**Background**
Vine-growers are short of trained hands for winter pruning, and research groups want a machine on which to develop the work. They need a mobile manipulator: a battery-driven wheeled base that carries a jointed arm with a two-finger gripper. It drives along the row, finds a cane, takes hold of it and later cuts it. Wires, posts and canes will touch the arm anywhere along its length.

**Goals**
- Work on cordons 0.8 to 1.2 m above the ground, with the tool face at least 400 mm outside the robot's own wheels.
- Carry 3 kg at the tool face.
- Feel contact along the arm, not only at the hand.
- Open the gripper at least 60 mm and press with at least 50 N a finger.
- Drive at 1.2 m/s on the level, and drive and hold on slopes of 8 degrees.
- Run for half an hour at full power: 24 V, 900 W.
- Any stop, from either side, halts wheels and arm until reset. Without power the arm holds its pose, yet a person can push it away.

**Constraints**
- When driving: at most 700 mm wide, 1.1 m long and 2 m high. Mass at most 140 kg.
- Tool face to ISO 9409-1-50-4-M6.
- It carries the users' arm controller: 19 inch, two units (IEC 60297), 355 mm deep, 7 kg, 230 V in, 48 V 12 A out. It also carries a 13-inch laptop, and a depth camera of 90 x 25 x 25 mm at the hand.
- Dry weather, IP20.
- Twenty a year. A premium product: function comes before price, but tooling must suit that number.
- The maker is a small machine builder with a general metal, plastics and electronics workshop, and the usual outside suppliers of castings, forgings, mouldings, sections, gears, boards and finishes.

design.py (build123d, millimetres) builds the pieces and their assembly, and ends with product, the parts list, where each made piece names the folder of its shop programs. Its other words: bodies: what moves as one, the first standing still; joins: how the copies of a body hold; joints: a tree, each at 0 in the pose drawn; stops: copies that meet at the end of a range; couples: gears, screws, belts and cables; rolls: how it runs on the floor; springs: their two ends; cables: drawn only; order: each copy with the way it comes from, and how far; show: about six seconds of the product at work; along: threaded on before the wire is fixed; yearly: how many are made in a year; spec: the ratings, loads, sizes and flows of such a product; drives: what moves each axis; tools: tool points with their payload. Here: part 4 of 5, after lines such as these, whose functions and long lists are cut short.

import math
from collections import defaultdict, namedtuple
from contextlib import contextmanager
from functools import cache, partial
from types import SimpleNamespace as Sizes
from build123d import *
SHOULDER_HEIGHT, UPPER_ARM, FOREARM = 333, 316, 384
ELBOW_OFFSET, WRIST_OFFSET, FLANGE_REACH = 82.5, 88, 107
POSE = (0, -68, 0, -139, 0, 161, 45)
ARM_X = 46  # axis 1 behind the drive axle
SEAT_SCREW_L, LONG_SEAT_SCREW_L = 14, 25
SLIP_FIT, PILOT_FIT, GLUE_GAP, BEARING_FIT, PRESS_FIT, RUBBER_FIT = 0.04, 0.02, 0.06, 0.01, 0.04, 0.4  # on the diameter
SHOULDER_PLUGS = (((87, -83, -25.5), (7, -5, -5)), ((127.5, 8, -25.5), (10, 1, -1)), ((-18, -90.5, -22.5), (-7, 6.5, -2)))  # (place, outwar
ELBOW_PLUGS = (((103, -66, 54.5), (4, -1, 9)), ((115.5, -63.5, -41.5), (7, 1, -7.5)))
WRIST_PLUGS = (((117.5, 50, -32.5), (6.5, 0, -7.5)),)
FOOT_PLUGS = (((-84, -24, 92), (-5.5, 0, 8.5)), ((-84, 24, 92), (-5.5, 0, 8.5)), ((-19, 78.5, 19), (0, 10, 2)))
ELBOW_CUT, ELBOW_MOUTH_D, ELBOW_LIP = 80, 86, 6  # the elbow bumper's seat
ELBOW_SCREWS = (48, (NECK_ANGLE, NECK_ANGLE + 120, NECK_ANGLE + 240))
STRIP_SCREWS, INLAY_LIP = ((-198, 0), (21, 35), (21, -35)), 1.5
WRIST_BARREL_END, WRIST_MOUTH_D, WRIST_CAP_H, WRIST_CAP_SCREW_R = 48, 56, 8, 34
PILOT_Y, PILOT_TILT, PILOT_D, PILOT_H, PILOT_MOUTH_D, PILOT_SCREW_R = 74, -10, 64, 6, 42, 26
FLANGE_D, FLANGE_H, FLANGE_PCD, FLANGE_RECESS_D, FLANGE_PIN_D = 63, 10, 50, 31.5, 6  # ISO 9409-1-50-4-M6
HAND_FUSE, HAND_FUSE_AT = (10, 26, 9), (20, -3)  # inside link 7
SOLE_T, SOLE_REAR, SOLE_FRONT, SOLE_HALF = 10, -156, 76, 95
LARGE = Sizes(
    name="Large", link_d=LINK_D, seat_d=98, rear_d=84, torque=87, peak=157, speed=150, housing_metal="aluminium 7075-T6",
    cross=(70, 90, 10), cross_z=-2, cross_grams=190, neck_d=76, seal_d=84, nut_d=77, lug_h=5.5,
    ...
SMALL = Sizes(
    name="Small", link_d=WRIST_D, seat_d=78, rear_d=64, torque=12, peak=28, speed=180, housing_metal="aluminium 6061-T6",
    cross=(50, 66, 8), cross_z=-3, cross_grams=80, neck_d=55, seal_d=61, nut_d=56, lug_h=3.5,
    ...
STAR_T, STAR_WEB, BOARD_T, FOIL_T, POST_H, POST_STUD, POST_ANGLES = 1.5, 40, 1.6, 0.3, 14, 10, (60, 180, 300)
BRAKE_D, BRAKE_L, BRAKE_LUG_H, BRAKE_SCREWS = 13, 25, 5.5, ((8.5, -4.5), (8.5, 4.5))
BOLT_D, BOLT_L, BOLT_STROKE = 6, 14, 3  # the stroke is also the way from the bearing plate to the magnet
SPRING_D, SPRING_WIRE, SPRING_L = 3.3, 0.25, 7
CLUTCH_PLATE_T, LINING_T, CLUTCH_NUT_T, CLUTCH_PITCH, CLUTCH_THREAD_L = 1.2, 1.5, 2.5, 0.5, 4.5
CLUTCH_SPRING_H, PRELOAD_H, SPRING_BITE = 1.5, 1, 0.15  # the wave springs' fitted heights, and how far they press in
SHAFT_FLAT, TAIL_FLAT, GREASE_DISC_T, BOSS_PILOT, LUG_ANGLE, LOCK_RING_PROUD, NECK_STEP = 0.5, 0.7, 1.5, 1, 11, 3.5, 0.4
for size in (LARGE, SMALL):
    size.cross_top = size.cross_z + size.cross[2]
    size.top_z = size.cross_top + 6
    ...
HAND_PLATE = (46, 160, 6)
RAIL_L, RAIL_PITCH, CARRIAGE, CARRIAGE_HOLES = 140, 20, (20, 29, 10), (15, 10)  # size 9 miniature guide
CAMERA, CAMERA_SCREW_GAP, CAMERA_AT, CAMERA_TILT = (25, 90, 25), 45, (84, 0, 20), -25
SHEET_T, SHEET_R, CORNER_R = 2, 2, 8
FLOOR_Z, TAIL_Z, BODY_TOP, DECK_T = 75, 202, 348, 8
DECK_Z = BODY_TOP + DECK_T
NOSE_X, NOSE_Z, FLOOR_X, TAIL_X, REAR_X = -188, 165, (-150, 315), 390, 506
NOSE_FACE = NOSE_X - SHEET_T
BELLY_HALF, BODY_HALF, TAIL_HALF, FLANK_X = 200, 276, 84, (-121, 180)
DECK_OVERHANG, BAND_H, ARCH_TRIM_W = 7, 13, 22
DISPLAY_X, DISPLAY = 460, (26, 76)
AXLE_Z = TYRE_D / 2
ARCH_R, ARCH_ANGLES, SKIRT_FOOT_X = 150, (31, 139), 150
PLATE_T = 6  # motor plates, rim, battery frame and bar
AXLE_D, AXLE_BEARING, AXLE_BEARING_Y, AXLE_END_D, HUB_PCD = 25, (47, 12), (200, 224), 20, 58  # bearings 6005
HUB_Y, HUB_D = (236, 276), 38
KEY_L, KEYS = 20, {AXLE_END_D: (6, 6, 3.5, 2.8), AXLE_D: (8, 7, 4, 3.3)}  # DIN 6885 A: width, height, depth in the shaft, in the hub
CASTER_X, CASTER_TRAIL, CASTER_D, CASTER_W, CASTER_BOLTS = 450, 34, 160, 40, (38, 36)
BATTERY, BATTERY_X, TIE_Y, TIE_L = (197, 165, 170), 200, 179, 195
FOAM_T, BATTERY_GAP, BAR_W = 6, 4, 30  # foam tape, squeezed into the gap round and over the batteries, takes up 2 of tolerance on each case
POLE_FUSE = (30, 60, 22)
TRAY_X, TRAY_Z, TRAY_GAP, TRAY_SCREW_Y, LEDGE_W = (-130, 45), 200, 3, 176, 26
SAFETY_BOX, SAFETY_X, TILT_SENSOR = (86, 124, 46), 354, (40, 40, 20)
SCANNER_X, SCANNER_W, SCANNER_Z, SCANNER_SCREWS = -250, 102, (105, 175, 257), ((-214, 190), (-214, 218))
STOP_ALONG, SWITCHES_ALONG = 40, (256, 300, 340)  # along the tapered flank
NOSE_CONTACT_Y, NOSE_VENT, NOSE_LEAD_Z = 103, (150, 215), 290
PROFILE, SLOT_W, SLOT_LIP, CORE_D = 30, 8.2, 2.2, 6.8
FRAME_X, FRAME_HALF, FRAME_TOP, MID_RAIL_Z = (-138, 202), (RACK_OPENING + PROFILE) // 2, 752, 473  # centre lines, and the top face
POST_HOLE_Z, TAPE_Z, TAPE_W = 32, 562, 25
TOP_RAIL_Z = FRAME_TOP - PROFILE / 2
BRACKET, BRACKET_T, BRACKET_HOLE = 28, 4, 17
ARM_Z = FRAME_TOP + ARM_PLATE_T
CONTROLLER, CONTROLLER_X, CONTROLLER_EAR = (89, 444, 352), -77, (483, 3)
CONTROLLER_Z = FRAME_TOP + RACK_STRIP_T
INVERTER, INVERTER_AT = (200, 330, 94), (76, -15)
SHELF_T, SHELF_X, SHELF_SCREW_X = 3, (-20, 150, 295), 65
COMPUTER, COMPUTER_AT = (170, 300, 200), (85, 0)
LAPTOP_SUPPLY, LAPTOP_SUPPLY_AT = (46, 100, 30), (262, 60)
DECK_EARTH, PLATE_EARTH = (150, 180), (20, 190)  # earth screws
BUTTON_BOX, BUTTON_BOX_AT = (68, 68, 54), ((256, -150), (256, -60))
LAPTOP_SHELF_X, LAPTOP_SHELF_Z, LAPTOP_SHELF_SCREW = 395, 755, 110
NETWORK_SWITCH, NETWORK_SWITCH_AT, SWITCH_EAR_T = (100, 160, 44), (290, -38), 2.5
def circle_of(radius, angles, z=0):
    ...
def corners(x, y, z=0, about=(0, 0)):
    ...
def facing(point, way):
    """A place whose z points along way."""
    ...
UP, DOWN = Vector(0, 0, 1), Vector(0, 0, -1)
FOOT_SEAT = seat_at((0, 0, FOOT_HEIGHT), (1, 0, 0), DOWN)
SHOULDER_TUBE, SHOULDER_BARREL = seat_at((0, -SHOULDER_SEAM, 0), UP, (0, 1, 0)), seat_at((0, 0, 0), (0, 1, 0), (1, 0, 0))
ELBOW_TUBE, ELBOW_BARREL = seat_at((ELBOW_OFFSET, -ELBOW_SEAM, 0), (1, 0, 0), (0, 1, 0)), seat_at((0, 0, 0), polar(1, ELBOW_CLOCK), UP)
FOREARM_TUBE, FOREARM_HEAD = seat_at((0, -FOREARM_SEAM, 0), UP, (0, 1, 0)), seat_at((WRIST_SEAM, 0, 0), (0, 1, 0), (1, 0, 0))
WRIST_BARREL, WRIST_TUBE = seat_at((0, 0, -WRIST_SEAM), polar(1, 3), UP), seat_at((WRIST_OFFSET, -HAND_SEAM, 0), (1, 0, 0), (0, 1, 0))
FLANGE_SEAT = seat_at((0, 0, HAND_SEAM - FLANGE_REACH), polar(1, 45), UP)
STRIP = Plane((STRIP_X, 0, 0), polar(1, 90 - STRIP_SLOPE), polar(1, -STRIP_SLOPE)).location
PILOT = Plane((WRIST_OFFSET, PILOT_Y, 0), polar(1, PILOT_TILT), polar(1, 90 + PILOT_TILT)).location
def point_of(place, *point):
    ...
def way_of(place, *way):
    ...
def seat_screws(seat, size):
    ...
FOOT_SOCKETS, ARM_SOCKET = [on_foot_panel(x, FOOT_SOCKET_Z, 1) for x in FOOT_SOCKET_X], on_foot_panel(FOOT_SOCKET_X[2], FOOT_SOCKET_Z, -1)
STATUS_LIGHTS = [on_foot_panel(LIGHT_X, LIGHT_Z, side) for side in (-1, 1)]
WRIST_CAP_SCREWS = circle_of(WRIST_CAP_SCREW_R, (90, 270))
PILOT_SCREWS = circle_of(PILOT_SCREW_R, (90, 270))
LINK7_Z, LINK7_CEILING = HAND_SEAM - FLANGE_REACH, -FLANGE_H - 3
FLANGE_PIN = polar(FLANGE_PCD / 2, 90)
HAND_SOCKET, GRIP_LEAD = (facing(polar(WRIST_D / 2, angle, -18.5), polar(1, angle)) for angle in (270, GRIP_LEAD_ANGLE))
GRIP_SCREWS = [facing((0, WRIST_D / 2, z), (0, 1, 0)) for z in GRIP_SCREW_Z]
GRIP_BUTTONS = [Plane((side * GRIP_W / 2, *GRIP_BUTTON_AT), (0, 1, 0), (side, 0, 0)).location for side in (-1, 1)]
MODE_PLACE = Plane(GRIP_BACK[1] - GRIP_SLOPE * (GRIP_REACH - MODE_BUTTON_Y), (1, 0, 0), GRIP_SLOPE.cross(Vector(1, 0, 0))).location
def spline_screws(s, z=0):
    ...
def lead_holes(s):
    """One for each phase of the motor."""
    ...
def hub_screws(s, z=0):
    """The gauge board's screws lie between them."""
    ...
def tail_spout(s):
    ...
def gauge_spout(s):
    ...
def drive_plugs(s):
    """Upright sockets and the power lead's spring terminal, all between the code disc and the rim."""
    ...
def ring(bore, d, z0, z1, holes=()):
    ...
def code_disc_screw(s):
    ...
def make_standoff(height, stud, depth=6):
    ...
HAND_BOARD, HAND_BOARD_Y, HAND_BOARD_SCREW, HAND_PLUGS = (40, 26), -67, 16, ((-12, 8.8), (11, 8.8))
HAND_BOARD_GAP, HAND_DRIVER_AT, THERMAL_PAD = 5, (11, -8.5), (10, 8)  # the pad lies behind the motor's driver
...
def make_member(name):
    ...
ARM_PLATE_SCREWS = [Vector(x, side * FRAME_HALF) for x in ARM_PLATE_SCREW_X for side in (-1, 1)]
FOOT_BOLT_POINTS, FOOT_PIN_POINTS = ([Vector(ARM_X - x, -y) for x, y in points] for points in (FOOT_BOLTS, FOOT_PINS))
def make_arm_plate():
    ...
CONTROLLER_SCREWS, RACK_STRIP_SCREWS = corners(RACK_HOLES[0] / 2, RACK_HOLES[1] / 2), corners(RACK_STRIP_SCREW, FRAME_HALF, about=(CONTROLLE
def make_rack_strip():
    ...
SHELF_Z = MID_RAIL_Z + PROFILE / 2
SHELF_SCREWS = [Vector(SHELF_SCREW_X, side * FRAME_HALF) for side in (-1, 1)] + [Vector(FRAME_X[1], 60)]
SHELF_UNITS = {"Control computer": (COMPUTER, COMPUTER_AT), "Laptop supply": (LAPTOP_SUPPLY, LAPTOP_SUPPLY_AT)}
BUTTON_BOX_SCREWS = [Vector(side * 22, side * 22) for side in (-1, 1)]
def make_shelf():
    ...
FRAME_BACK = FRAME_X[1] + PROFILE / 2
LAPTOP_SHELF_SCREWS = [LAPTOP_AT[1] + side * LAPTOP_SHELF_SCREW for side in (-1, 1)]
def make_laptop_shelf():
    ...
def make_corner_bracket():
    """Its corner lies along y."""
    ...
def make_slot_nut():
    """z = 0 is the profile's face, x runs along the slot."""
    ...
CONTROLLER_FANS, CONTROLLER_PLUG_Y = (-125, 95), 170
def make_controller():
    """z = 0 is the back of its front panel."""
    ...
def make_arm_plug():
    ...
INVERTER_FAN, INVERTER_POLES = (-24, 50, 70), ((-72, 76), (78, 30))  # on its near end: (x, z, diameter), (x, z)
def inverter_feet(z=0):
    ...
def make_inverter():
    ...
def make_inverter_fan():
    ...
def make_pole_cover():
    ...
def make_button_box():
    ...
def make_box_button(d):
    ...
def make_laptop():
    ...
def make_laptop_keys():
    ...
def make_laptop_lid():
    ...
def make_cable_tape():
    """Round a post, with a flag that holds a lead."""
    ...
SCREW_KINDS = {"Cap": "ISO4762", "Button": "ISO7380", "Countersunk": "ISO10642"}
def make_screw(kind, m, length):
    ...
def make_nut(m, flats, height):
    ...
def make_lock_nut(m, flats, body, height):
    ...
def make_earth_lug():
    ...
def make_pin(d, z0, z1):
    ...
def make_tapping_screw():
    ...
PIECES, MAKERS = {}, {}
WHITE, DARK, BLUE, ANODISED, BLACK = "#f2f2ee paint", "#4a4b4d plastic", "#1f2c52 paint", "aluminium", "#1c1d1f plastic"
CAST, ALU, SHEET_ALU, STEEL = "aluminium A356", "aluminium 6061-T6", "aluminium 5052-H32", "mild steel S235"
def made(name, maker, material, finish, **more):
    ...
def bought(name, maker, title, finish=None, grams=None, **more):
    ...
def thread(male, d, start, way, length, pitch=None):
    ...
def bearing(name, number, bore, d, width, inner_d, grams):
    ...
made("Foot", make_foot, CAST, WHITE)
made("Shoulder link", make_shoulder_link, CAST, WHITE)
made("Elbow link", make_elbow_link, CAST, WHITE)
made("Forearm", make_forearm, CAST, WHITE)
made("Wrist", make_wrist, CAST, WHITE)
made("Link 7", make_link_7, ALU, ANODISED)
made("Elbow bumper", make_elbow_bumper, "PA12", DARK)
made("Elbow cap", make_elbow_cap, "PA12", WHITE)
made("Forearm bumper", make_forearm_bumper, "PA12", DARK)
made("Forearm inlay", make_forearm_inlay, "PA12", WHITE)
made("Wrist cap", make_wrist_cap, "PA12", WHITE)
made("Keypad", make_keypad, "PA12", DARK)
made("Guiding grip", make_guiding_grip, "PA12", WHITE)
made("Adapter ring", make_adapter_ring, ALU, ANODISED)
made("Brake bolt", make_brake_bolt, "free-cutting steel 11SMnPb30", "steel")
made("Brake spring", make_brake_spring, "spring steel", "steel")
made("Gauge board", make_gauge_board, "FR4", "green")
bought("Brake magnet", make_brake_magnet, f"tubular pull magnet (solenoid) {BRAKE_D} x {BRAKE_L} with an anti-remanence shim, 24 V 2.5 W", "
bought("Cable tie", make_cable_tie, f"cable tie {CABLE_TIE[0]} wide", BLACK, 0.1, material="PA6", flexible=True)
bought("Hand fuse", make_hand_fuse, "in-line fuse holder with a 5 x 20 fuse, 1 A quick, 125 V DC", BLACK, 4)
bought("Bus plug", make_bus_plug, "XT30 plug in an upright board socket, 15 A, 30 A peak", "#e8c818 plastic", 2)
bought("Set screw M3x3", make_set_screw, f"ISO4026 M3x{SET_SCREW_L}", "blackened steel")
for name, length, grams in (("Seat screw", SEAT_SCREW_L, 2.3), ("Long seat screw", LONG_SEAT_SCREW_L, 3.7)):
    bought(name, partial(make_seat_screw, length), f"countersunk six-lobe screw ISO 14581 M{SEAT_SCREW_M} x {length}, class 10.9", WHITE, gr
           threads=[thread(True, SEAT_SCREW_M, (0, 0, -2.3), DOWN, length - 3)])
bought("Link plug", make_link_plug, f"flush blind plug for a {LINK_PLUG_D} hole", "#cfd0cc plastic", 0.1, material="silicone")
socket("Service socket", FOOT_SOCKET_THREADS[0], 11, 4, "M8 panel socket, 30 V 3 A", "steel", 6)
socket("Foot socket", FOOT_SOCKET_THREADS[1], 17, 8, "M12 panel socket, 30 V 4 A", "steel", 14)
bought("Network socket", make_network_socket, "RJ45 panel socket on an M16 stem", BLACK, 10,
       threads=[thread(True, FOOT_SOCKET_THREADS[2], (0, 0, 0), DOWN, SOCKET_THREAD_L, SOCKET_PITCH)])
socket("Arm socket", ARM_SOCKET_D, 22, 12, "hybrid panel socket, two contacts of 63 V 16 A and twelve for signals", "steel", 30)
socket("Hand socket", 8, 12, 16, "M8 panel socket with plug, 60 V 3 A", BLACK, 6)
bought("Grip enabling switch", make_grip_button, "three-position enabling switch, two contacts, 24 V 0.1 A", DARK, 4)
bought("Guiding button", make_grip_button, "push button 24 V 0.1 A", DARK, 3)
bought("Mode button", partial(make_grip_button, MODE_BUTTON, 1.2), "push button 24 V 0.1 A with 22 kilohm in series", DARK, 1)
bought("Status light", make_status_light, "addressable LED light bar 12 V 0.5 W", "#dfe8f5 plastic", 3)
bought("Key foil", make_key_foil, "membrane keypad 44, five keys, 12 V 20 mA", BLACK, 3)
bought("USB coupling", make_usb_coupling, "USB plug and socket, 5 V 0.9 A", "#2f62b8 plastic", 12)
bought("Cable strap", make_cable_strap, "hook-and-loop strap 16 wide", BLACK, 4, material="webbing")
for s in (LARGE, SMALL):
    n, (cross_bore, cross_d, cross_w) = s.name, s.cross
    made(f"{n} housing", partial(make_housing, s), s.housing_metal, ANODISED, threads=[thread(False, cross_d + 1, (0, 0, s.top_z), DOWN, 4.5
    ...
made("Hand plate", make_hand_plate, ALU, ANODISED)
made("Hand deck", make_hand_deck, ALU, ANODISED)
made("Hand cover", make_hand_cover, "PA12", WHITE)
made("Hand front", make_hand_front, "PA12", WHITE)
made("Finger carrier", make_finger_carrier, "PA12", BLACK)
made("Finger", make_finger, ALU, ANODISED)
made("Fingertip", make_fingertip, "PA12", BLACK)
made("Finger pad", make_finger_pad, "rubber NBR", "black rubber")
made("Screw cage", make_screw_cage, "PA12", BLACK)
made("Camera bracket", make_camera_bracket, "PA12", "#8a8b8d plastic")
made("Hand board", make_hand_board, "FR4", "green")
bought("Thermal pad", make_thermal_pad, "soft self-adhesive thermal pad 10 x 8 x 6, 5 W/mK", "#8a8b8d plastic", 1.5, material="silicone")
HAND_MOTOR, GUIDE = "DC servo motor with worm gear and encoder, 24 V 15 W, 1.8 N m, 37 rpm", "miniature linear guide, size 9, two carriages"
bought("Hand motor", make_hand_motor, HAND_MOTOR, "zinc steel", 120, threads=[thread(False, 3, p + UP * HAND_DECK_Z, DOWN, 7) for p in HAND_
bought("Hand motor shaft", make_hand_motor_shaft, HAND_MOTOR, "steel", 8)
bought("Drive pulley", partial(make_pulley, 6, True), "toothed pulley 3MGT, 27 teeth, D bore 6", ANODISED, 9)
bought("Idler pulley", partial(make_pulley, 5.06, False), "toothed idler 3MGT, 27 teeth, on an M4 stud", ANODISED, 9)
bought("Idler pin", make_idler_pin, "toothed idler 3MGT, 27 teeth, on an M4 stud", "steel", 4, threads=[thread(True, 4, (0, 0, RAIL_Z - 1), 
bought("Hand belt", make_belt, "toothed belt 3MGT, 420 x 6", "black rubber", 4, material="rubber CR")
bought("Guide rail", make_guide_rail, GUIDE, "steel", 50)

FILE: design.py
bought("Carriage", make_carriage, GUIDE, "steel", 16, threads=[thread(False, 3, p + UP * CARRIAGE[2], DOWN, 3) for p in CARRIAGE_THREADS])
bought("Camera", make_camera, "stereo depth camera 90 x 25 x 25, USB 5 V 2 W", "#a9aaac paint", 72,
       threads=[thread(False, 3, (0, side * CAMERA_SCREW_GAP / 2, 0), UP, 5) for side in (-1, 1)])
bought("Dowel pin", partial(make_pin, FLANGE_PIN_D, 0, 12), "ISO2338 6x12")
bought("Bracket screw", make_tapping_screw, "TAPPING 2.9x13")

for name, maker in (("Belly", make_belly), ("Left flank", make_left_flank), ("Right flank", make_right_flank), ("Wheel arch", make_wheel_arch),
                    ("Motor plate", make_motor_plate), ("Tray ledge", make_tray_ledge), ("Top band", make_top_band), ("Arch trim", make_arch_trim),
                    ("Rim", make_rim), ("Caster pad", make_caster_pad), ("Battery frame", make_battery_frame),
                    *((name, partial(make_facet, name)) for name in FACETS)):
    made(name, maker, STEEL, BLUE)
PIECES["Battery frame"]["threads"] = [thread(False, 6, hole.at, DOWN, PLATE_T) for hole in battery_frame_holes()]
made("Battery bar", make_battery_bar, ALU, ANODISED)
made("Electronics tray", make_electronics_tray, SHEET_ALU, ANODISED)
made("Scanner bracket", make_scanner_bracket, STEEL, "dark grey paint")
made("Deck", make_deck, ALU, ANODISED)
made("Relay board", make_relay_board, "FR4", "green")
made("Axle housing", make_axle_housing, ALU, ANODISED)
made("Axle", make_axle, "steel C45", "zinc steel")
made("Axle spacer", make_axle_spacer, ALU, ANODISED)
made("Wheel hub", make_wheel_hub, "aluminium 7075-T6", ANODISED)
bearing("Axle bearing", "6005", AXLE_D, *AXLE_BEARING, 32, 80)
WHEEL_MOTOR, WHEEL = "servo gearmotor with encoder, 24 V 400 W, 25:1, 28 N m; its brake holds 24 N m and slips with 20", "pneumatic wheel 3.00-4 (260 x 85)"
CASTER, SCANNER = "swivel caster 160 x 40, 135 kg", "safety laser scanner, 270 degrees, 24 V 8 W"
STOP = "emergency stop button 22 with guard, two NC contacts, 24 V 6 A"
PANEL_THREAD = [thread(True, 22, (0, 0, 0), DOWN, 12, 1.5)]
bought("Wheel motor", make_gearmotor, WHEEL_MOTOR, "black paint", 3300, threads=[thread(False, 6, p + UP * AXLE_START, DOWN, 14) for p in MOTOR_SCREWS])
bought("Wheel motor output", make_gearmotor_output, WHEEL_MOTOR, "steel", 200)
for name, d, grams in (("Motor key", AXLE_END_D, 5), ("Hub key", AXLE_D, 8)):
    bought(name, partial(make_key, d), f"parallel key DIN 6885 A {KEYS[d][0]} x {KEYS[d][1]} x {KEY_L}", "steel", grams)
bought("Wheel rim", make_wheel_rim, WHEEL, "zinc steel", 650)
bought("Tyre", make_tyre, WHEEL, "#b9ae8e rubber", 1100, material="rubber NR")
bought("Axle washer", partial(ring, 8.4, 30, 0, 2.5), "large washer 8.4 x 30 x 2.5", "zinc steel", 13)
bought("Caster plate", make_caster_plate, CASTER, "zinc steel", 450)
bought("Caster fork", make_caster_fork, CASTER, "zinc steel", 650)
bought("Caster wheel", make_caster_wheel, CASTER, "#b5b7ba plastic", 300)
bought("Caster tyre", make_caster_tyre, CASTER, "#85888c rubber", 400, material="rubber NR")
bought("Battery", make_battery, "sealed lead battery 12 V 40 Ah", "#4b4d50 plastic", 13200, threads=[thread(False, 6, p, DOWN, 10) for p in BATTERY_POLES])
bought("Frame foam", make_frame_foam, f"self-adhesive foam tape {PLATE_T} x {FOAM_T}", "black rubber", 5, material="foam")
bought("Bar foam", make_bar_foam, f"self-adhesive foam tape {BAR_W} x {FOAM_T}", "black rubber", 8, material="foam")
bought("Pole fuse", make_pole_fuse, "battery terminal fuse box with two fuses, 100 A and 10 A, 58 V", BLACK, 90)
bought("Tie rod", partial(make_pin, 6, -TIE_L, 0), f"ROD M6x{TIE_L}")
bought("Lock nut M4", partial(make_lock_nut, 4, 7, 3.2, 5), "ISO10511 M4")
bought("Lock nut M6", partial(make_lock_nut, 6, 10, 5.2, 7), "ISO7040 M6")
bought("Base computer", partial(make_eared_box, BASE_COMPUTER), "fanless computer 24 V 40 W", "black paint", 1200)
bought("Wheel amplifier", partial(make_eared_box, AMPLIFIER), "servo amplifier 24 V, 20 A, 40 A peak, with two-channel STO and brake output", ANODISED, 250)
bought("Safety controller", partial(make_eared_box, SAFETY_BOX, 2, 5),
       "two-channel safety controller, PL e, with delayed outputs and a speed monitor, 24 V 6 W", "#e8c818 plastic", 350)
bought("Tilt sensor", partial(make_eared_box, TILT_SENSOR, 2, 5), "two-axis inclination sensor with gyro, two channels, PL d, 24 V 1 W", ANODISED, 80)
bought("Scanner", make_scanner_body, SCANNER, "#e8c818 paint", 750,
       threads=[thread(False, 5, (x - SCANNER_X, side * SCANNER_W / 2, z), (0, -side, 0), 9) for x, z in SCANNER_SCREWS for side in (-1, 1)])
bought("Scanner plug", make_scanner_plug, SCANNER, DARK, 150)
bought("Scanner hood", make_scanner_hood, SCANNER, BLACK, 300)
bought("Stop button", make_stop_button, STOP, "#c8202a plastic", 50, threads=PANEL_THREAD)
bought("Stop guard", make_stop_guard, STOP, "#e8c818 plastic", 20)
bought("Key switch", make_key_switch, "key switch 22, off - on - reset, three contacts, 24 V 6 A", "chrome", 60, threads=PANEL_THREAD)
bought("Panel socket", partial(make_capped_socket, (32, 0), (32, 5), (26, 6), (26, 16)), "capped data socket 22", BLACK, 25, threads=PANEL_THREAD)
bought("Main switch", partial(make_panel_device, (48, 0), (48, 5), (34, 7), (32, 13)), "battery switch, 24 V 100 A", BLACK, 150, threads=PANEL_THREAD)
bought("Charging socket", partial(make_capped_socket, (38, 0), (38, 8), (32, 10), (32, 32)),
       "charging socket 24 V 10 A with a pilot contact that the plug opens", BLACK, 50, threads=PANEL_THREAD)
bought("Charging contact", partial(make_panel_device, (28, 0), (28, 8), (16, 9), (16, 30)), "sprung charging contact 24 V 10 A", "steel", 60,
       threads=PANEL_THREAD)
bought("Vent", partial(make_panel_device, (60, 0), (58, 5), (30, 9)), "louvred vent 60 on an M22 stem", BLACK, 20, threads=PANEL_THREAD)
bought("Panel nut", partial(make_nut, 22, 28, 5), "panel nut M22 x 1.5", BLACK, 3, threads=[thread(False, 22, (0, 0, 0), UP, 5, 1.5)])
bought("Display", make_display, "text display 4 x 20, 5 V 0.5 W", BLACK, 40)
for name, hole, wall in (("Nose grommet", NOSE_HOLE, SHEET_T), ("Deck grommet", DECK_HOLE, DECK_T)):
    bought(name, partial(make_grommet, hole, wall), f"grommet for a {hole} hole in {wall} sheet", "black rubber", hole / 4, material="rubber EPDM")
bought("Blind plug", partial(make_plug, STUD_HOLE + RUBBER_FIT, 5, 13), f"blind plug for a {STUD_HOLE} hole", BLACK, 1, material="rubber EPDM")

for name in MEMBERS:
    made(name, partial(make_member, name), "aluminium 6063-T6", ANODISED)
made("Arm plate", make_arm_plate, ALU, ANODISED)
made("Rack strip", make_rack_strip, STEEL, "zinc steel")
made("Shelf", make_shelf, SHEET_ALU, ANODISED)
made("Laptop shelf", make_laptop_shelf, SHEET_ALU, "black paint")
INVERTER_NAME, LAPTOP_NAME = "sine inverter 24 V to 230 V 1000 W with fan, fuse, RCD and low-battery cut-out", "laptop 13 inch, 20 V 45 W"
STOP_BOX, ENABLE_BOX = "boxed emergency stop button, two NC contacts, 24 V 6 A", "boxed enabling button, 24 V 6 A"
BOX_THREADS = [thread(False, 4, p, UP, 11) for p in BUTTON_BOX_SCREWS]
bought("Corner bracket", make_corner_bracket, "corner bracket 28 x 28 for profile 30", ANODISED, 20)
bought("Slot nut", make_slot_nut, "slot nut M6 for slot 8", "zinc steel", 7, threads=[thread(False, 6, (0, 0, -0.7), DOWN, 6.7)])
bought("Arm controller", make_controller, "arm controller 19 inch 2U, 230 V 600 W, output 48 V 12 A", "#2c2e31 paint", 7000,
       threads=[thread(False, 20, (0, CONTROLLER_PLUG_Y, CONTROLLER_EAR[1]), DOWN, 11, 1)])
bought("Arm plug", make_arm_plug, "round plug with a threaded collar, 63 V 16 A", "steel", 80, threads=[thread(True, 20, (0, 0, 0), DOWN, 10, 1)])
bought("Cable tape", make_cable_tape, f"self-adhesive cloth tape {TAPE_W} wide", "#d9cba6 plastic", 2, material="fabric")
bought("Earth lug", make_earth_lug, "ring terminal M5 with toothed washer, 2.5 mm2", "zinc steel", 2)
bought("Inverter", make_inverter, INVERTER_NAME, ANODISED, 4200)
bought("Inverter fan", make_inverter_fan, INVERTER_NAME, BLACK, 60)
bought("Inverter pole", make_pole_cover, INVERTER_NAME, "#d23b35 plastic", 20)
bought("Control computer", partial(make_eared_box, COMPUTER, 2, 4), "real-time computer 230 V 150 W", "#17181a paint", 4500)
bought("Laptop supply", partial(make_eared_box, LAPTOP_SUPPLY, 2, 4), "power supply 230 V to 20 V 65 W", BLACK, 250)
bought("Network switch", partial(make_eared_box, NETWORK_SWITCH, SWITCH_EAR_T, 4), "network switch 230 V 5 W", "#17181a paint", 450)
bought("Stop box", make_button_box, STOP_BOX, "#e0b828 plastic", 150, threads=BOX_THREADS)
bought("Stop box button", partial(make_box_button, 40), STOP_BOX, "#c8202a plastic", 30)
bought("Enabling box", make_button_box, ENABLE_BOX, "#d8d8d4 plastic", 150, threads=BOX_THREADS)
bought("Enabling button", partial(make_box_button, 34), ENABLE_BOX, BLACK, 30)
bought("Laptop", make_laptop, LAPTOP_NAME, "#a4a5a6 paint", 850)
bought("Laptop keys", make_laptop_keys, LAPTOP_NAME, "#55575a plastic", 50)
bought("Laptop lid", make_laptop_lid, LAPTOP_NAME, "#8f8c87 paint", 350)


# ================================================================ where each copy goes, in the order of assembly
# Screws, lock rings, bearing nuts and clutch nuts that have no lock nut go in with medium threadlocker.
PLACES, BODIES, JOINS, ORDER = defaultdict(list), defaultdict(list, base=[]), [], []
OPEN_STEPS = [ORDER]
X, Y, OVER = Vector(1, 0, 0), Vector(0, 1, 0), Rot(180, 0, 0)


def copy_of(piece, place, body="base"):
    PLACES[piece].append(place)
    BODIES[body].append(f"{piece}-{len(PLACES[piece])}")
    return BODIES[body][-1]


def step(names, way=None, travel=60, **more):
    OPEN_STEPS[-1].append({"put": list(names), **({"from": tuple(way), "travel": travel} if way else {}), **more})
    return names


def put(piece, place, body="base", way=None, travel=60, **joins):
    """One copy in a step of its own; joins: press=, glue=, weld= name what it is joined to."""
    name = step([copy_of(piece, place, body)], way, travel)[0]
    JOINS.extend([name, other, kind] for kind, others in joins.items() for other in ([others] if isinstance(others, str) else others))
    return name


def put_all(piece, places, body="base", travel=30, before=()):
    """Copies that each come in along their own z, after the moves before; those that come the same way share a step."""
    ways = defaultdict(list)
    for place in places:
        ways[tuple(round(v, 5) for v in way_of(place, UP))].append(copy_of(piece, place, body))
    for way, names in ways.items():
        if before:
            step(names, path=[tuple(Vector(way) * travel), *map(tuple, before)])
        else:
            step(names, way, travel)


def screws(kind, m, length, places, body="base", before=(), further=4, grade=""):
    name = f"{kind} screw M{m}x{length}"
    if name not in PIECES:
        bought(name, partial(make_screw, kind, m, length), f"{SCREW_KINDS[kind]} M{m}x{length} {grade}".strip(), "blackened steel" if grade else "zinc steel")
    put_all(name, places, body, length + further, before)


def nut_inside(piece, place):
    """Comes down through the open top of the body."""
    put_all(piece, [place], travel=40, before=[Vector(120, 0, place.position.Z) - point_of(place, 0, 0, 40), UP * 200])


def standoffs(height, stud, places, body="base"):
    name, depth = f"Standoff M3x{height} stud {stud}", min(height - 1, 7)
    if name not in PIECES:
        bought(name, partial(make_standoff, height, stud, depth), f"hexagon standoff M3 x {height}, stud {stud}", "brass", round(0.2 * height + 0.06 * stud, 1),
               threads=[thread(True, 3, (0, 0, 0), DOWN, stud), thread(False, 3, (0, 0, height), DOWN, depth)])
    put_all(name, places, body, stud + 6)


@contextmanager
def group(name, way=None, travel=100, **more):
    """What is built aside, and then put in as one."""
    OPEN_STEPS.append([])
    yield
    ORDER.append({"group": name, "steps": OPEN_STEPS.pop()})
    step([f"@{name}"], way, travel, **more)


def at(place, points, z=0, turn=Location()):
    return [place * Pos(Vector(p) + UP * z) * turn for p in points]


def ball_bearing(name, place, inner_body, outer_body, way):
    return step([copy_of(f"{name} inner ring", place, inner_body), copy_of(f"{name} outer ring", place, outer_body)], way, 70)


# ---------------------------------------------------------------- body, MIG welded
SIDES = {"left": -1, "right": 1}
belly = put("Belly", Location())
put("Caster pad", Pos(CASTER_X, 0, TAIL_Z), way=UP, travel=200, weld=belly)
battery_frame = put("Battery frame", Pos(BATTERY_X, 0, FLOOR_Z), way=UP, travel=300, weld=belly)
screws("Button", 6, 10, at(Location(), FLOOR_SCREWS, FLOOR_Z - SHEET_T, OVER))
flanks = []
for k, side in enumerate((1, -1)):
    plate = put("Motor plate", Pos(0, side * (BELLY_HALF - PLATE_T / 2) + PLATE_T / 2, 0) * Rot(90, 0, 0), way=Y * side, weld=belly)
    put("Tray ledge", Pos(0, side * TRAY_SCREW_Y, TRAY_Z - PLATE_T / 2) * Rot(180 * k, 0, 0) * Pos(0, 0, -PLATE_T / 2), way=-Y * side, weld=plate)
    arch = put("Wheel arch", Pos(0, side * (BELLY_HALF + ARCH_W / 2), AXLE_Z) * Rot(0, -90 - ARCH_ANGLES[0], 0) * Pos(0, 0, -ARCH_R - SHEET_T), way=Y * side,
               travel=100, weld=plate)
    for name in ("Rear gusset", "Front gusset"):
        put(name, facet_places(FACETS[name])[k], way=Y * side, travel=100, weld=plate)
    flanks.append(put("Right flank" if side > 0 else "Left flank", Rot(-90 * side, 0, 0), way=Y * side, travel=250, weld=[belly, arch]))
    for name in ("Rear skirt", "Front skirt"):
        put(name, facet_places(FACETS[name])[k], way=Vector(0, side, -1).normalized(), travel=100, weld=[belly, flanks[-1]])
put("Rim", Pos(0, 0, BODY_TOP - PLATE_T), way=UP, weld=[belly, *flanks])
for side, flank in zip((1, -1), flanks):
    put("Top band", Pos(0, 0, BODY_TOP - BAND_H / 2) * Rot(-90 * side, 0, 0), way=Y * side, travel=250, weld=[belly, flank])
    put("Arch trim", Pos(0, side * (BODY_HALF + 1.5 * SHEET_T) + SHEET_T / 2, 0) * Rot(90, 0, 0), way=Y * side, weld=flank)

# ---------------------------------------------------------------- wheels, caster and scanner
WHEEL_DRIVES = {}
for name, side in SIDES.items():
    out, wheel, axle_place = Y * side, f"{name} wheel", Plane((0, 0, AXLE_Z), X, Y * side).location
    with group(f"{name} axle", out, 130):
        housing = put("Axle housing", axle_place)
        rings = [ball_bearing("Axle bearing", axle_place * Pos(0, 0, AXLE_BEARING_Y[0]), wheel, "base", -out)]
        put("Axle spacer", axle_place, wheel, out)
        rings.append(ball_bearing("Axle bearing", axle_place * Pos(0, 0, AXLE_BEARING_Y[1]), wheel, "base", out))
        axle = put("Axle", axle_place, wheel, -out, 120, press=[inner for inner, _ in rings])
        JOINS.extend([outer, housing, "press"] for _, outer in rings)
        for key, seat in zip(("Motor key", "Hub key"), KEY_SEATS):
            put(key, axle_place * key_place(*seat), wheel, X, press=axle)
    screws("Button", 5, 12, at(axle_place, HOUSING_SCREWS, BELLY_HALF + HOUSING_FLANGE))
    WHEEL_DRIVES[name] = step([copy_of("Wheel motor", axle_place), copy_of("Wheel motor output", axle_place, wheel)], path=[tuple(-out * 40), (0, 0, 300)])
    screws("Cap", 6, 25, at(axle_place, MOTOR_SCREWS, BELLY_HALF + HOUSING_FLANGE))
    put("Wheel hub", axle_place, wheel, out)
    put("Axle washer", axle_place * Pos(0, 0, HUB_Y[1]), wheel, out)
    screws("Button", 8, 16, [axle_place * Pos(0, 0, HUB_Y[1] + 2.5)], wheel)
    step([copy_of("Wheel rim", axle_place, wheel), copy_of("Tyre", axle_place * Pos(0, 0, sum(RIM_WEB) / 2), wheel)], out, 110)
    screws("Button", 8, 16, at(axle_place, HUB_BOLTS, RIM_WEB[1]), wheel)

CASTER_AXLE = facing((CASTER_X + CASTER_TRAIL, 0, CASTER_D / 2), Y)
step([copy_of("Caster plate", Pos(CASTER_X, 0)), copy_of("Caster fork", Pos(CASTER_X, 0), "caster fork"),
      copy_of("Caster wheel", CASTER_AXLE, "caster wheel"), copy_of("Caster tyre", CASTER_AXLE, "caster wheel")], DOWN, 220)
for p in corners(*CASTER_BOLTS):
    screws("Button", 8, 16, at(Pos(CASTER_X, 0), [p], CASTER_TOP - 4, OVER), before=[Y * p.Y, DOWN * 150])

put("Nose grommet", facing((NOSE_X, 0, NOSE_LEAD_Z), -X), way=-X, press=belly)
put("Scanner bracket", Plane((NOSE_FACE, 0, 0), -Y, -X).location, way=-X)
screws("Button", 6, 16, [facing((NOSE_FACE - SHELF_T, y, z), -X) for y, z in SCANNER_BOLTS])
for y, z in SCANNER_BOLTS:
    nut_inside("Lock nut M6", facing((NOSE_X, y, z), X))
step([copy_of(piece, Pos(SCANNER_X, 0)) for piece in ("Scanner", "Scanner plug", "Scanner hood")], -X, 100)

screws("Button", 5, 10, [facing((x, side * (SCANNER_W / 2 + SHELF_T), z), Y * side) for side in (-1, 1) for x, z in SCANNER_SCREWS])

# ---------------------------------------------------------------- switches, batteries and electronics of the base
REAR_PLACES = [Plane((REAR_X + SHEET_T, y, z), UP, X).location for y, z in REAR_PANEL]
NOSE_PLACES = [facing((NOSE_FACE, y, z), -X) for y, z in NOSE_PANEL]
panel = [*zip(("Main switch", "Charging socket"), REAR_PLACES), *zip(("Charging contact", "Charging contact", "Vent", "Vent"), NOSE_PLACES)]
for side, flank in zip((1, -1), flanks):
    place = on_flank(STOP_ALONG, side)
    step([copy_of("Stop button", place), copy_of("Stop guard", place)], way_of(place, UP))
    nut_inside("Panel nut", place * OVER * Pos(0, 0, SHEET_T))
    panel += zip(("Key switch", "Panel socket", "Panel socket"), (on_flank(along, side) for along in SWITCHES_ALONG))
    put("Blind plug", facing((FLANK_STUD[0], side * (BODY_HALF + SHEET_T), FLANK_STUD[1]), Y * side), way=Y * side, press=flank)
    put("Blind plug", facing((NOSE_FACE, side * NOSE_STUD_Y, FLANK_STUD[1]), -X), way=-X, press=belly)
for piece, place in panel:
    put(piece, place, way=way_of(place, UP))
    nut_inside("Panel nut", place * OVER * Pos(0, 0, SHEET_T))
SAFETY_PLACE = Pos(SAFETY_X, 0, TAIL_Z + PLATE_T + 2)
put("Safety controller", SAFETY_PLACE, way=UP, travel=160)
screws("Button", 5, 10, at(SAFETY_PLACE, ear_points(SAFETY_BOX, (0, 0)), 2))
TILT_PLACE = Pos(CASTER_X, 0, TAIL_Z + PLATE_T + 2)
put("Tilt sensor", TILT_PLACE, way=UP, travel=160)
screws("Button", 5, 8, at(TILT_PLACE, ear_points(TILT_SENSOR, (0, 0)), 2))

BATTERIES = [Pos(BATTERY_X, side * (BATTERY[1] / 2 + 0.1), FLOOR_Z) * Rot(0, 0, 90 - 90 * side) for side in (-1, 1)]
BAR_Z, TIES = FLOOR_Z + BATTERY[2] + BATTERY_GAP, [Vector(BATTERY_X, side * TIE_Y) for side in (-1, 1)]
put("Frame foam", Pos(BATTERY_X, 0, FLOOR_Z), way=UP, travel=300, glue=battery_frame)
for place in BATTERIES:
    put("Battery", place, way=UP, travel=300)
put_all("Tie rod", at(Location(), TIES, FLOOR_Z + TIE_L + 0.5), travel=300)
with group("battery bar", UP, 120):
    battery_bar = put("Battery bar", Pos(BATTERY_X, 0, BAR_Z))
    put("Bar foam", Pos(BATTERY_X, 0, BAR_Z - FOAM_T), way=DOWN, glue=battery_bar)
put_all("Lock nut M6", at(Location(), TIES, BAR_Z + PLATE_T))
POLE_FUSE_PLACE = Pos(point_of(BATTERIES[0], BATTERY_POLES[1]))
put("Pole fuse", POLE_FUSE_PLACE, way=UP, travel=120)
screws("Cap", 6, 10, [POLE_FUSE_PLACE * Pos(0, 0, 3)], further=POLE_FUSE[2])

with group("electronics", path=[(0, 0, 62), (45, 0, 0), (0, 0, 150)]):
    put("Electronics tray", TRAY_PLACE)
    for piece, size, where in (("Base computer", BASE_COMPUTER, BASE_COMPUTER_AT), *(("Wheel amplifier", AMPLIFIER, p) for p in AMPLIFIER_AT)):
        put(piece, TRAY_PLACE * Pos(*where, SHELF_T), way=UP)
        screws("Button", 3, 6, at(TRAY_PLACE, ear_points(size, where), SHELF_T + 2))
    RELAY_PLACE = TRAY_PLACE * Pos(*RELAY_BOARD_AT, SHELF_T + RELAY_POST)
    standoffs(RELAY_POST, 4, at(RELAY_PLACE, corners(*RELAY_SCREWS), -RELAY_POST))
    put("Relay board", RELAY_PLACE, way=UP)
    screws("Button", 3, 6, at(RELAY_PLACE, corners(*RELAY_SCREWS), BOARD_T))
screws("Button", 5, 10, [Pos(x, side * TRAY_SCREW_Y, TRAY_Z + SHELF_T) for side in (-1, 1) for x in TRAY_SCREW_X])

# ---------------------------------------------------------------- frame
FRAME_SIDE = FRAME_HALF + PROFILE / 2
# Corner brackets of one side: the post, which way they point along x, the rail, its height, and up or down
BRACKETS = ((0, 1, "Top rail", TOP_RAIL_Z, -1), (1, -1, "Top rail", TOP_RAIL_Z, -1), (0, 1, "Middle rail", MID_RAIL_Z, 1),
            (1, -1, "Middle rail", MID_RAIL_Z, 1), (0, 1, "Middle rail", MID_RAIL_Z, -1))


def slot_nuts(places, way, travel):
    """Slid in from the profile's end."""
    step([copy_of("Slot nut", place) for place in places], way, travel)


def on_face(point, along, out):
    return Plane(point, along, out).location


def bracket_holes(y, post, run, _, z, rise):
    """The bracket's place, and its holes on the rail's and on the post's face."""
    corner = Vector(FRAME_X[post] + run * PROFILE / 2, y, z + rise * PROFILE / 2)
    return on_face(corner, X * run, UP * rise), on_face(corner + X * run * BRACKET_HOLE, X, UP * rise), on_face(corner + UP * rise * BRACKET_HOLE, UP, X * run)


def rail_place(x, y, z):
    return Plane((x, y, z), UP, X).location


def rail_nuts(y, rail):
    return [bracket_holes(y, *b)[1] for b in BRACKETS if b[2] == rail]


def bracket_on(y, rail):
    out = Y * math.copysign(1, y)
    for place, *faces in (bracket_holes(y, *b) for b in BRACKETS if b[2] == rail):
        put("Corner bracket", place, way=out)
        screws("Button", 6, 12, [face * Pos(0, 0, BRACKET_T) for face in faces], before=[out * 60], further=30)


def earth_screw(place):
    put_all("Earth lug", [place], travel=10)
    screws("Button", 5, 8, [place * Pos(0, 0, 1)])


def cross_rails(z, rear_nuts):
    front, rear = (Plane((x, -CROSS_L / 2, z), X, Y).location for x in FRAME_X)
    put("Cross rail", front, way=-X)
    with group(f"rear cross rail at {z:.0f}", X):
        put("Cross rail", rear)
        slot_nuts(rear_nuts, Y, CROSS_L)
    screws("Button", 8, 45, [facing((x, side * FRAME_SIDE, z), Y * side) for side in (-1, 1) for x in FRAME_X])


# To reach batteries and tray, arm and controller come off by four screws each; six more free the deck, which two people lift by its frame.
with group("deck", UP, 100):
    deck = put("Deck", Pos(0, 0, BODY_TOP))
    put("Display", Pos(DISPLAY_X, 0, DECK_Z), way=UP, glue=deck)
    put("Deck grommet", Pos(*DECK_GROMMET, BODY_TOP), way=UP, press=deck)
    put_all("Post", at(Location(), POSTS, DECK_Z))
    screws("Countersunk", 8, 25, at(Location(), POSTS, BODY_TOP, OVER))
screws("Countersunk", 6, 14, at(Location(), DECK_SCREW_POINTS, DECK_Z))
INVERTER_PLACE = Pos(*INVERTER_AT, DECK_Z)
INVERTER_END = [INVERTER_PLACE * facing((x, -INVERTER[1] / 2, z), -Y) for x, z, *_ in (INVERTER_FAN, *INVERTER_POLES)]
step([copy_of("Inverter", INVERTER_PLACE), copy_of("Inverter fan", INVERTER_END[0]), *(copy_of("Inverter pole", place) for place in INVERTER_END[1:])], UP, 450)
screws("Button", 5, 10, at(Location(), inverter_feet(), DECK_Z + 2))
EARTH_LUGS = [Pos(*DECK_EARTH, DECK_Z) * Rot(0, 0, 180), Pos(*PLATE_EARTH, FRAME_TOP) * Rot(0, 180, 0)]
earth_screw(EARTH_LUGS[0])
for y in (-FRAME_HALF, FRAME_HALF):
    slot_nuts([bracket_holes(y, *b)[2] for b in BRACKETS], UP, POST_L)
    with group(f"middle rail at {y}", Y * math.copysign(1, y)):
        put("Middle rail", rail_place(FRAME_X[0] + PROFILE / 2, y, MID_RAIL_Z))
        slot_nuts([*rail_nuts(y, "Middle rail"), Pos(SHELF_SCREW_X, y, SHELF_Z)], X, SIDE_L)
    bracket_on(y, "Middle rail")
cross_rails(MID_RAIL_Z, [on_face(SHELF_SCREWS[2] + UP * SHELF_Z, Y, UP)])
with group("shelf", UP, 300):
    put("Shelf", Pos(0, 0, SHELF_Z))
    for (box, button), where in zip((("Stop box", "Stop box button"), ("Enabling box", "Enabling button")), BUTTON_BOX_AT):
        place = Pos(*where, SHELF_Z + SHELF_T)
        step([copy_of(box, place), copy_of(button, place * Pos(0, 0, BUTTON_BOX[2]))], UP, 300)
        screws("Button", 4, 12, at(place, BUTTON_BOX_SCREWS, -SHELF_T, OVER))
    for piece, (size, where) in SHELF_UNITS.items():
        put(piece, Pos(*where, SHELF_Z + SHELF_T), way=UP, travel=300)
        screws("Button", 4, 12, at(Location(), ear_points(size, where), SHELF_Z + SHELF_T + 2))
        put_all("Lock nut M4", at(Location(), ear_points(size, where), SHELF_Z, OVER))
screws("Button", 6, 10, at(Location(), SHELF_SCREWS, SHELF_Z + SHELF_T))
for y in (-FRAME_HALF, FRAME_HALF):
    put("Top rail", rail_place(FRAME_X[0] - PROFILE / 2, y, TOP_RAIL_Z), way=UP)
    on_top = [p for p in (*ARM_PLATE_SCREWS, *RACK_STRIP_SCREWS) if p.Y == y]
    slot_nuts(rail_nuts(y, "Top rail") + at(Location(), on_top, FRAME_TOP), X, SIDE_L + PROFILE)
    bracket_on(y, "Top rail")
cross_rails(TOP_RAIL_Z, [on_face((FRAME_BACK, y, TOP_RAIL_Z), Y, X) for y in LAPTOP_SHELF_SCREWS])

JOINS.append([step([copy_of("Cable tape", Pos(POSTS[2] + UP * TAPE_Z))], in_place="wound")[0], "Post-3", "glue"])
put_all("Rack strip", [Pos(CONTROLLER_X, side * FRAME_HALF, FRAME_TOP) * Rot(0, 0, 90 - 90 * side) for side in (-1, 1)])
screws("Countersunk", 6, 14, at(Location(), RACK_STRIP_SCREWS, CONTROLLER_Z))
CONTROLLER_PLACE = Pos(CONTROLLER_X, 0, CONTROLLER_Z)
put("Arm controller", CONTROLLER_PLACE, way=UP, travel=380)
screws("Button", 6, 8, at(CONTROLLER_PLACE, CONTROLLER_SCREWS, CONTROLLER_EAR[1]))
ARM_PLUG = CONTROLLER_PLACE * Pos(0, CONTROLLER_PLUG_Y, CONTROLLER_EAR[1])
put("Arm plug", ARM_PLUG, way=UP)
with group("arm plate", UP):
    arm_plate = put("Arm plate", Pos(0, 0, FRAME_TOP))
    for place in at(Location(), FOOT_PIN_POINTS, ARM_Z - 7):
        put("Dowel pin", place, way=UP, press=arm_plate)
    earth_screw(EARTH_LUGS[1])
screws("Countersunk", 6, 20, at(Location(), ARM_PLATE_SCREWS, ARM_Z))
laptop_shelf = put("Laptop shelf", Location(), way=X)
screws("Button", 6, 10, [facing((FRAME_BACK + SHELF_T, y, TOP_RAIL_Z), X) for y in LAPTOP_SHELF_SCREWS])
put("Network switch", Pos(*NETWORK_SWITCH_AT, LAPTOP_SHELF_Z - SHELF_T) * OVER, way=DOWN, travel=50)
screws("Countersunk", 4, 12, at(Location(), ear_points(NETWORK_SWITCH, NETWORK_SWITCH_AT), LAPTOP_SHELF_Z))
put_all("Lock nut M4", at(Location(), ear_points(NETWORK_SWITCH, NETWORK_SWITCH_AT), LAPTOP_SHELF_Z - SHELF_T - SWITCH_EAR_T, OVER), travel=50)

# ---------------------------------------------------------------- arm
LINKS = [Pos(ARM_X, 0, ARM_Z) * Rot(0, 0, 180)]  # the foot's frame, then one for each axis
for (offset, twist, length), angle in zip(((0, 0, SHOULDER_HEIGHT), (0, -90, 0), (0, 90, UPPER_ARM), (ELBOW_OFFSET, 90, 0),
                                           (-ELBOW_OFFSET, -90, FOREARM), (0, 90, 0), (WRIST_OFFSET, 90, 0)), POSE):
    LINKS.append(LINKS[-1] * Pos(offset, 0, 0) * Rot(twist, 0, 0) * Pos(0, 0, length) * Rot(0, 0, angle))
HAND = LINKS[7] * Pos(0, 0, FLANGE_REACH) * Rot(0, 0, -45)
SHELLS = [LINKS[0], LINKS[1] * on_face((0, 0, 0), -Y, -X), LINKS[2] * on_face((0, 0, 0), UP, -X), LINKS[3] * on_face((ELBOW_OFFSET, 0, 0), -X, Y),
          LINKS[4] * on_face((0, 0, 0), -X, UP), LINKS[5] * on_face((0, 0, 0), Y, X), LINKS[6], HAND]
LINK_BODIES = ["base", *(f"link {k}" for k in range(1, 8))]
# For each axis: the cartridge's size, the link and seat that hold its housing, the link and seat that hold its sensor
AXES = {1: (LARGE, 0, FOOT_SEAT, 1, SHOULDER_TUBE), 2: (LARGE, 1, SHOULDER_BARREL, 2, SHOULDER_BARREL), 3: (LARGE, 3, ELBOW_TUBE, 2, SHOULDER_TUBE),
        4: (LARGE, 4, ELBOW_BARREL, 3, ELBOW_BARREL), 5: (SMALL, 4, ELBOW_TUBE, 5, FOREARM_TUBE), 6: (SMALL, 6, WRIST_BARREL, 5, FOREARM_HEAD),
        7: (SMALL, 6, WRIST_TUBE, 7, FLANGE_SEAT)}
HALF_TURNED = (6, 7)  # the sensors that go in half a turn round, so that the stop lugs lie outside the axis's range
HALF_TURNED_HOUSING = 3  # there the housing does, which also keeps its bridge clear of the elbow's scoop
CARTRIDGES = {}


def seat_screwed(axis, link, seat):
    """Pilot and shoulder locate the cartridge; four screws in clearance holes clamp the link to it with 7 kN each. Degreased, at a friction
    of 0.2, a large seat holds 270 N m and a small one 220, without play."""
    size, screw, length = (LARGE, "Long seat screw", LONG_SEAT_SCREW_L) if axis == 5 else (AXES[axis][0], "Seat screw", SEAT_SCREW_L)
    put_all(screw, seat_screws(SHELLS[link] * seat, size), LINK_BODIES[link], length + (58 if (axis, link) == (6, 5) else 4),
            [toward(link, seat) * 120] * (axis == 4))


def casting(piece, link, plugs, way=None, travel=60):
    name = put(piece, SHELLS[link], LINK_BODIES[link], way, travel)
    for place in (SHELLS[link] * facing(*plug) for plug in plugs):
        put("Link plug", place, LINK_BODIES[link], way_of(place, UP), 10, press=name)
    return name


def tie_leads(place, body, holder):
    JOINS.append([step([copy_of("Cable tie", place, body)], in_place="wound")[0], holder, "tie"])


def clutch_half(s, place, rotor, name, way):
    """A lining on its plate; z = 0 is the face that rubs on the star."""
    with group(name, way, 60):
        plate = put(f"{s.name} clutch plate", place * Pos(0, 0, LINING_T), rotor)
        lining = put(f"{s.name} clutch lining", place, rotor, way_of(place, DOWN), glue=plate)
    return lining


def cartridge(axis):
    """Builds the drive of one axis, and slides it into the link that holds its housing."""
    s, holder, seat, driven, driven_seat = AXES[axis]
    n, here = s.name, SHELLS[holder] * seat * OVER * Rot(0, 0, 180 * (axis == HALF_TURNED_HOUSING))
    there = SHELLS[driven] * driven_seat * Rot(0, 0, 180 * (axis in HALF_TURNED))
    fixed, output, rotor, front = LINK_BODIES[holder], LINK_BODIES[driven], f"rotor {axis}", way_of(here, UP)
    with group(f"drive {axis}", front, 120):
        housing = put(f"{n} housing", here, fixed)
        stator = put(f"{n} stator", here, fixed, -front, glue=housing)
        first = ball_bearing(f"{n} rotor bearing", here * Pos(0, 0, s.ball_z), rotor, fixed, -front)
        put(f"{n} snap ring", here, fixed, -front, snap=housing)
        with group(f"rotor of drive {axis}", -front, 80):
            shaft = put(f"{n} rotor shaft", here, rotor)
            magnets = put(f"{n} rotor", here, rotor, -front, glue=shaft)
        second = ball_bearing(f"{n} rotor bearing", here * Pos(0, 0, s.rear_ball_z), rotor, fixed, -front)
        put(f"{n} preload washer", here * Pos(0, 0, s.rear_ball_z - PRELOAD_H), fixed, -front)
        plate = put(f"{n} bearing plate", here, fixed, -front)
        JOINS.extend(([first[0], shaft, "press"], [second[0], shaft, "press"], [first[1], housing, "press"]))
        for place in at(here, lead_holes(s), s.bush_sunk):
            put(f"{n} lead bush", place, fixed, -front, press=plate)
        standoffs(POST_H, POST_STUD, at(here, circle_of(s.post_r, POST_ANGLES), s.plate_out, OVER), fixed)
        wave = put(f"{n} wave generator", here, rotor, front, glue=shaft)
        put(f"{n} circular spline", here, fixed, front)
        screws("Cap", 3, s.spline_screws[1], at(here, spline_screws(s, s.spline_z[1])), fixed)
        with group(f"output of drive {axis}", front, 130):
            sensor = put(f"{n} torque sensor", there, output)
            put(f"{n} gauge foil", there * Pos(0, 0, s.hub_z[1]), output, front, glue=sensor)
            with group(f"lock ring of drive {axis}", -front, 40):
                lock = put(f"{n} lock ring", here, fixed)
                put(f"{n} seal", here, fixed, front, press=lock)
            step([copy_of(f"{n} crossed roller inner ring", there * Pos(0, 0, s.cross_z), output),
                  copy_of(f"{n} crossed roller outer ring", here * Pos(0, 0, s.cross_z), fixed)], -front)
            put(f"{n} bearing nut", there, output, -front)
            put(f"{n} grease disc", there * Pos(0, 0, s.hub_z[0] - GREASE_DISC_T), output, -front, press=sensor)
            flexspline = put(f"{n} flexspline", there, output, -front)
            # On degreased faces these hold 200 N m in the large drive, and 38 in the small.
            screws("Cap", *s.hub_screws[1:], at(there, hub_screws(s), s.boss_z - s.boss_t, OVER), output, grade="12.9")
            tube = put(f"{n} cable tube", there, output, -front, press=sensor)
            put(f"{n} V-ring", there * Pos(0, 0, s.nose_z), output, -front, 100, press=tube)
            spacer = put(f"{n} gauge spacer", there, output, front)
            put("Gauge board", there * Pos(0, 0, s.gauge_z), output, front)
            screws("Cap", 2.5, 8, at(there, circle_of(*s.gauge_screws), s.gauge_z + BOARD_T), output)
        lining = clutch_half(s, here * Pos(0, 0, s.star_z + STAR_T), rotor, f"inner clutch plate of drive {axis}", -front)
        star = put(f"{n} brake star", here * Pos(0, 0, s.star_z), f"brake star {axis}", -front)
        clutch_half(s, here * Pos(0, 0, s.star_z) * OVER, rotor, f"outer clutch plate of drive {axis}", -front)
        put(f"{n} clutch washer", here * Pos(0, 0, s.clutch_nut_z), rotor, -front)
        put(f"{n} clutch nut", here * Pos(0, 0, s.clutch_nut_z - CLUTCH_NUT_T), rotor, -front)
        put(f"{n} motor encoder ring", here, rotor, -front, glue=shaft)
        brake = here * Pos(s.brake_r, 0, s.plate_out)
        bolt_seat = brake * Pos(0, 0, -BOLT_STROKE - BOLT_L)
        with group(f"brake of drive {axis}", -front, 40):
            magnet = put("Brake magnet", brake, fixed)
            spring = put("Brake spring", bolt_seat * Pos(0, 0, -SPRING_L), fixed, front)
            bolt = put("Brake bolt", bolt_seat, f"brake bolt {axis}", front)
        screws("Cap", 3, 10, at(brake, BRAKE_SCREWS, -BRAKE_LUG_H, OVER), fixed)
        board_place, power = here * Pos(0, 0, s.board_z) * OVER, drive_plugs(s)["power socket"]
        with group(f"board of drive {axis}", -front, 60):
            board = put(f"{n} drive board", board_place, fixed)
            put("Bus plug", board_place * Pos(power + UP * BOARD_T), fixed, -front, solder=board)
        code_disc = put(f"{n} joint encoder ring", here, output, -front)
        put_all("Set screw M3x3", [here * code_disc_screw(s)], output, 45)
        third = ball_bearing(f"{n} tail bearing", here * Pos(0, 0, s.tube_end), output, fixed, -front)
        JOINS.append([third[0], code_disc, "glue"])  # with a low-strength compound, so that bridge and bearing pull off together
        put(f"{n} tube liner", there, output, -front, 130)
        bridge = put(f"{n} tail bridge", here, fixed, -front, glue=third[1])
        screws("Button", 3, 14, at(here, circle_of(s.post_r, POST_ANGLES), s.bridge_z, OVER), fixed)
        tie_leads(here * tail_spout(s), fixed, bridge)
        tie_leads(there * gauge_spout(s), output, spacer)
    seat_screwed(axis, holder, seat)
    CARTRIDGES[axis] = Sizes(s=s, here=here, there=there, fixed=fixed, output=output, motor=[stator, magnets], gear=[wave, flexspline],
                             clutch=[lining, star], bolt_seat=bolt_seat, spring=spring, bolt_stops=([bolt, magnet], [bolt, plate]))


def toward(link, seat):
    """The way from which a link is slid onto the cartridge in that seat."""
    return way_of(SHELLS[link] * seat, UP)


def elbow_covers(link):
    shell, body = SHELLS[link], LINK_BODIES[link]
    with group(f"elbow cover of link {link}", way_of(shell, UP)):
        bumper = put("Elbow bumper", shell, body)
        put("Elbow cap", shell, body, way_of(shell, DOWN), glue=bumper)
    screws("Button", 3, 12, at(shell, circle_of(*ELBOW_SCREWS), ELBOW_CUT + 5), body)


foot = casting("Foot", 0, FOOT_PLUGS, UP)
screws("Cap", 8, 20, at(Location(), FOOT_BOLT_POINTS, ARM_Z + SOLE_T))
for piece, place in zip(("Service socket", "Foot socket", "Network socket"), FOOT_SOCKETS):
    put_all(piece, [SHELLS[0] * place])
put_all("Arm socket", [SHELLS[0] * ARM_SOCKET])
for place in STATUS_LIGHTS:
    put("Status light", SHELLS[0] * place, way=way_of(SHELLS[0] * place, UP), glue=foot)
cartridge(1)
casting("Shoulder link", 1, SHOULDER_PLUGS, UP)
seat_screwed(1, 1, SHOULDER_TUBE)
cartridge(2)
casting("Shoulder link", 2, SHOULDER_PLUGS, toward(2, SHOULDER_BARREL), 150)
seat_screwed(2, 2, SHOULDER_BARREL)
with group("link 3", -toward(2, SHOULDER_TUBE)):
    casting("Elbow link", 3, ELBOW_PLUGS)
    cartridge(3)
seat_screwed(3, 2, SHOULDER_TUBE)
with group("link 4", -toward(3, ELBOW_BARREL), 150):
    elbow = casting("Elbow link", 4, ELBOW_PLUGS)
    cartridge(4)
    put("Adapter ring", SHELLS[4] * ELBOW_TUBE, "link 4", -toward(4, ELBOW_TUBE), glue=elbow)
    cartridge(5)
seat_screwed(4, 3, ELBOW_BARREL)
elbow_covers(3)
elbow_covers(4)
with group("link 5", toward(5, FOREARM_TUBE)):
    forearm = put("Forearm", SHELLS[5], "link 5")
    put("Adapter ring", SHELLS[5] * FOREARM_TUBE, "link 5", -toward(5, FOREARM_TUBE), glue=forearm)
seat_screwed(5, 5, FOREARM_TUBE)
with group("link 6", -toward(5, FOREARM_HEAD), 120):
    casting("Wrist", 6, WRIST_PLUGS)
    cartridge(6)
    cartridge(7)
    put("Wrist cap", SHELLS[6] * Pos(0, 0, WRIST_BARREL_END), "link 6", way_of(SHELLS[6], UP))
    screws("Button", 3, 10, at(SHELLS[6], WRIST_CAP_SCREWS, WRIST_BARREL_END + 4), "link 6")
    keypad = put("Keypad", SHELLS[6] * PILOT, "link 6", way_of(SHELLS[6] * PILOT, UP))
    put("Key foil", SHELLS[6] * PILOT * Pos(0, 0, PILOT_H), "link 6", way_of(SHELLS[6] * PILOT, UP), glue=keypad)
    screws("Button", 3, 10, at(SHELLS[6] * PILOT, PILOT_SCREWS, 4), "link 6")
seat_screwed(6, 5, FOREARM_HEAD)
for piece in ("Forearm inlay", "Forearm bumper"):
    put(piece, SHELLS[5], "link 5", way_of(SHELLS[5] * STRIP, UP))
screws("Button", 3, 8, at(SHELLS[5] * STRIP, STRIP_SCREWS, 3), "link 5")
JOINS.append([step([copy_of("Cable strap", SHELLS[5], "link 5")], in_place="wound")[0], forearm, "tie"])

# ---------------------------------------------------------------- hand
FORWARD = way_of(HAND, UP)
HAND_FUSE_PLACE = HAND * Pos(*HAND_FUSE_AT, LINK7_CEILING - HAND_FUSE[2])
with group("flange", FORWARD, 60):
    link_7 = put("Link 7", HAND, "link 7")
    put("Hand fuse", HAND_FUSE_PLACE, "link 7", -FORWARD, glue=link_7)
seat_screwed(7, 7, FLANGE_SEAT)
put_all("Hand socket", [HAND * HAND_SOCKET], "link 7")
put("Large lead bush", HAND * GRIP_LEAD * OVER, "link 7", way_of(HAND * GRIP_LEAD, UP), 10, press=link_7)
with group("grip", way_of(HAND, Y)):
    grip = put("Guiding grip", HAND, "link 7")
    for piece, place in zip(("Grip enabling switch", "Guiding button", "Mode button"), (*GRIP_BUTTONS, MODE_PLACE)):
        put(piece, HAND * place, "link 7", way_of(HAND * place, UP), glue=grip)
screws("Button", 3, 10, [HAND * place * Pos(0, 0, 5.5) for place in GRIP_SCREWS], "link 7", further=45)
put("Dowel pin", HAND * Pos(FLANGE_PIN + DOWN * 6), "link 7", FORWARD, press=link_7)
HAND_BOARD_PLACE = HAND * Pos(0, HAND_BOARD_Y, HAND_PLATE[2] + HAND_BOARD_GAP)
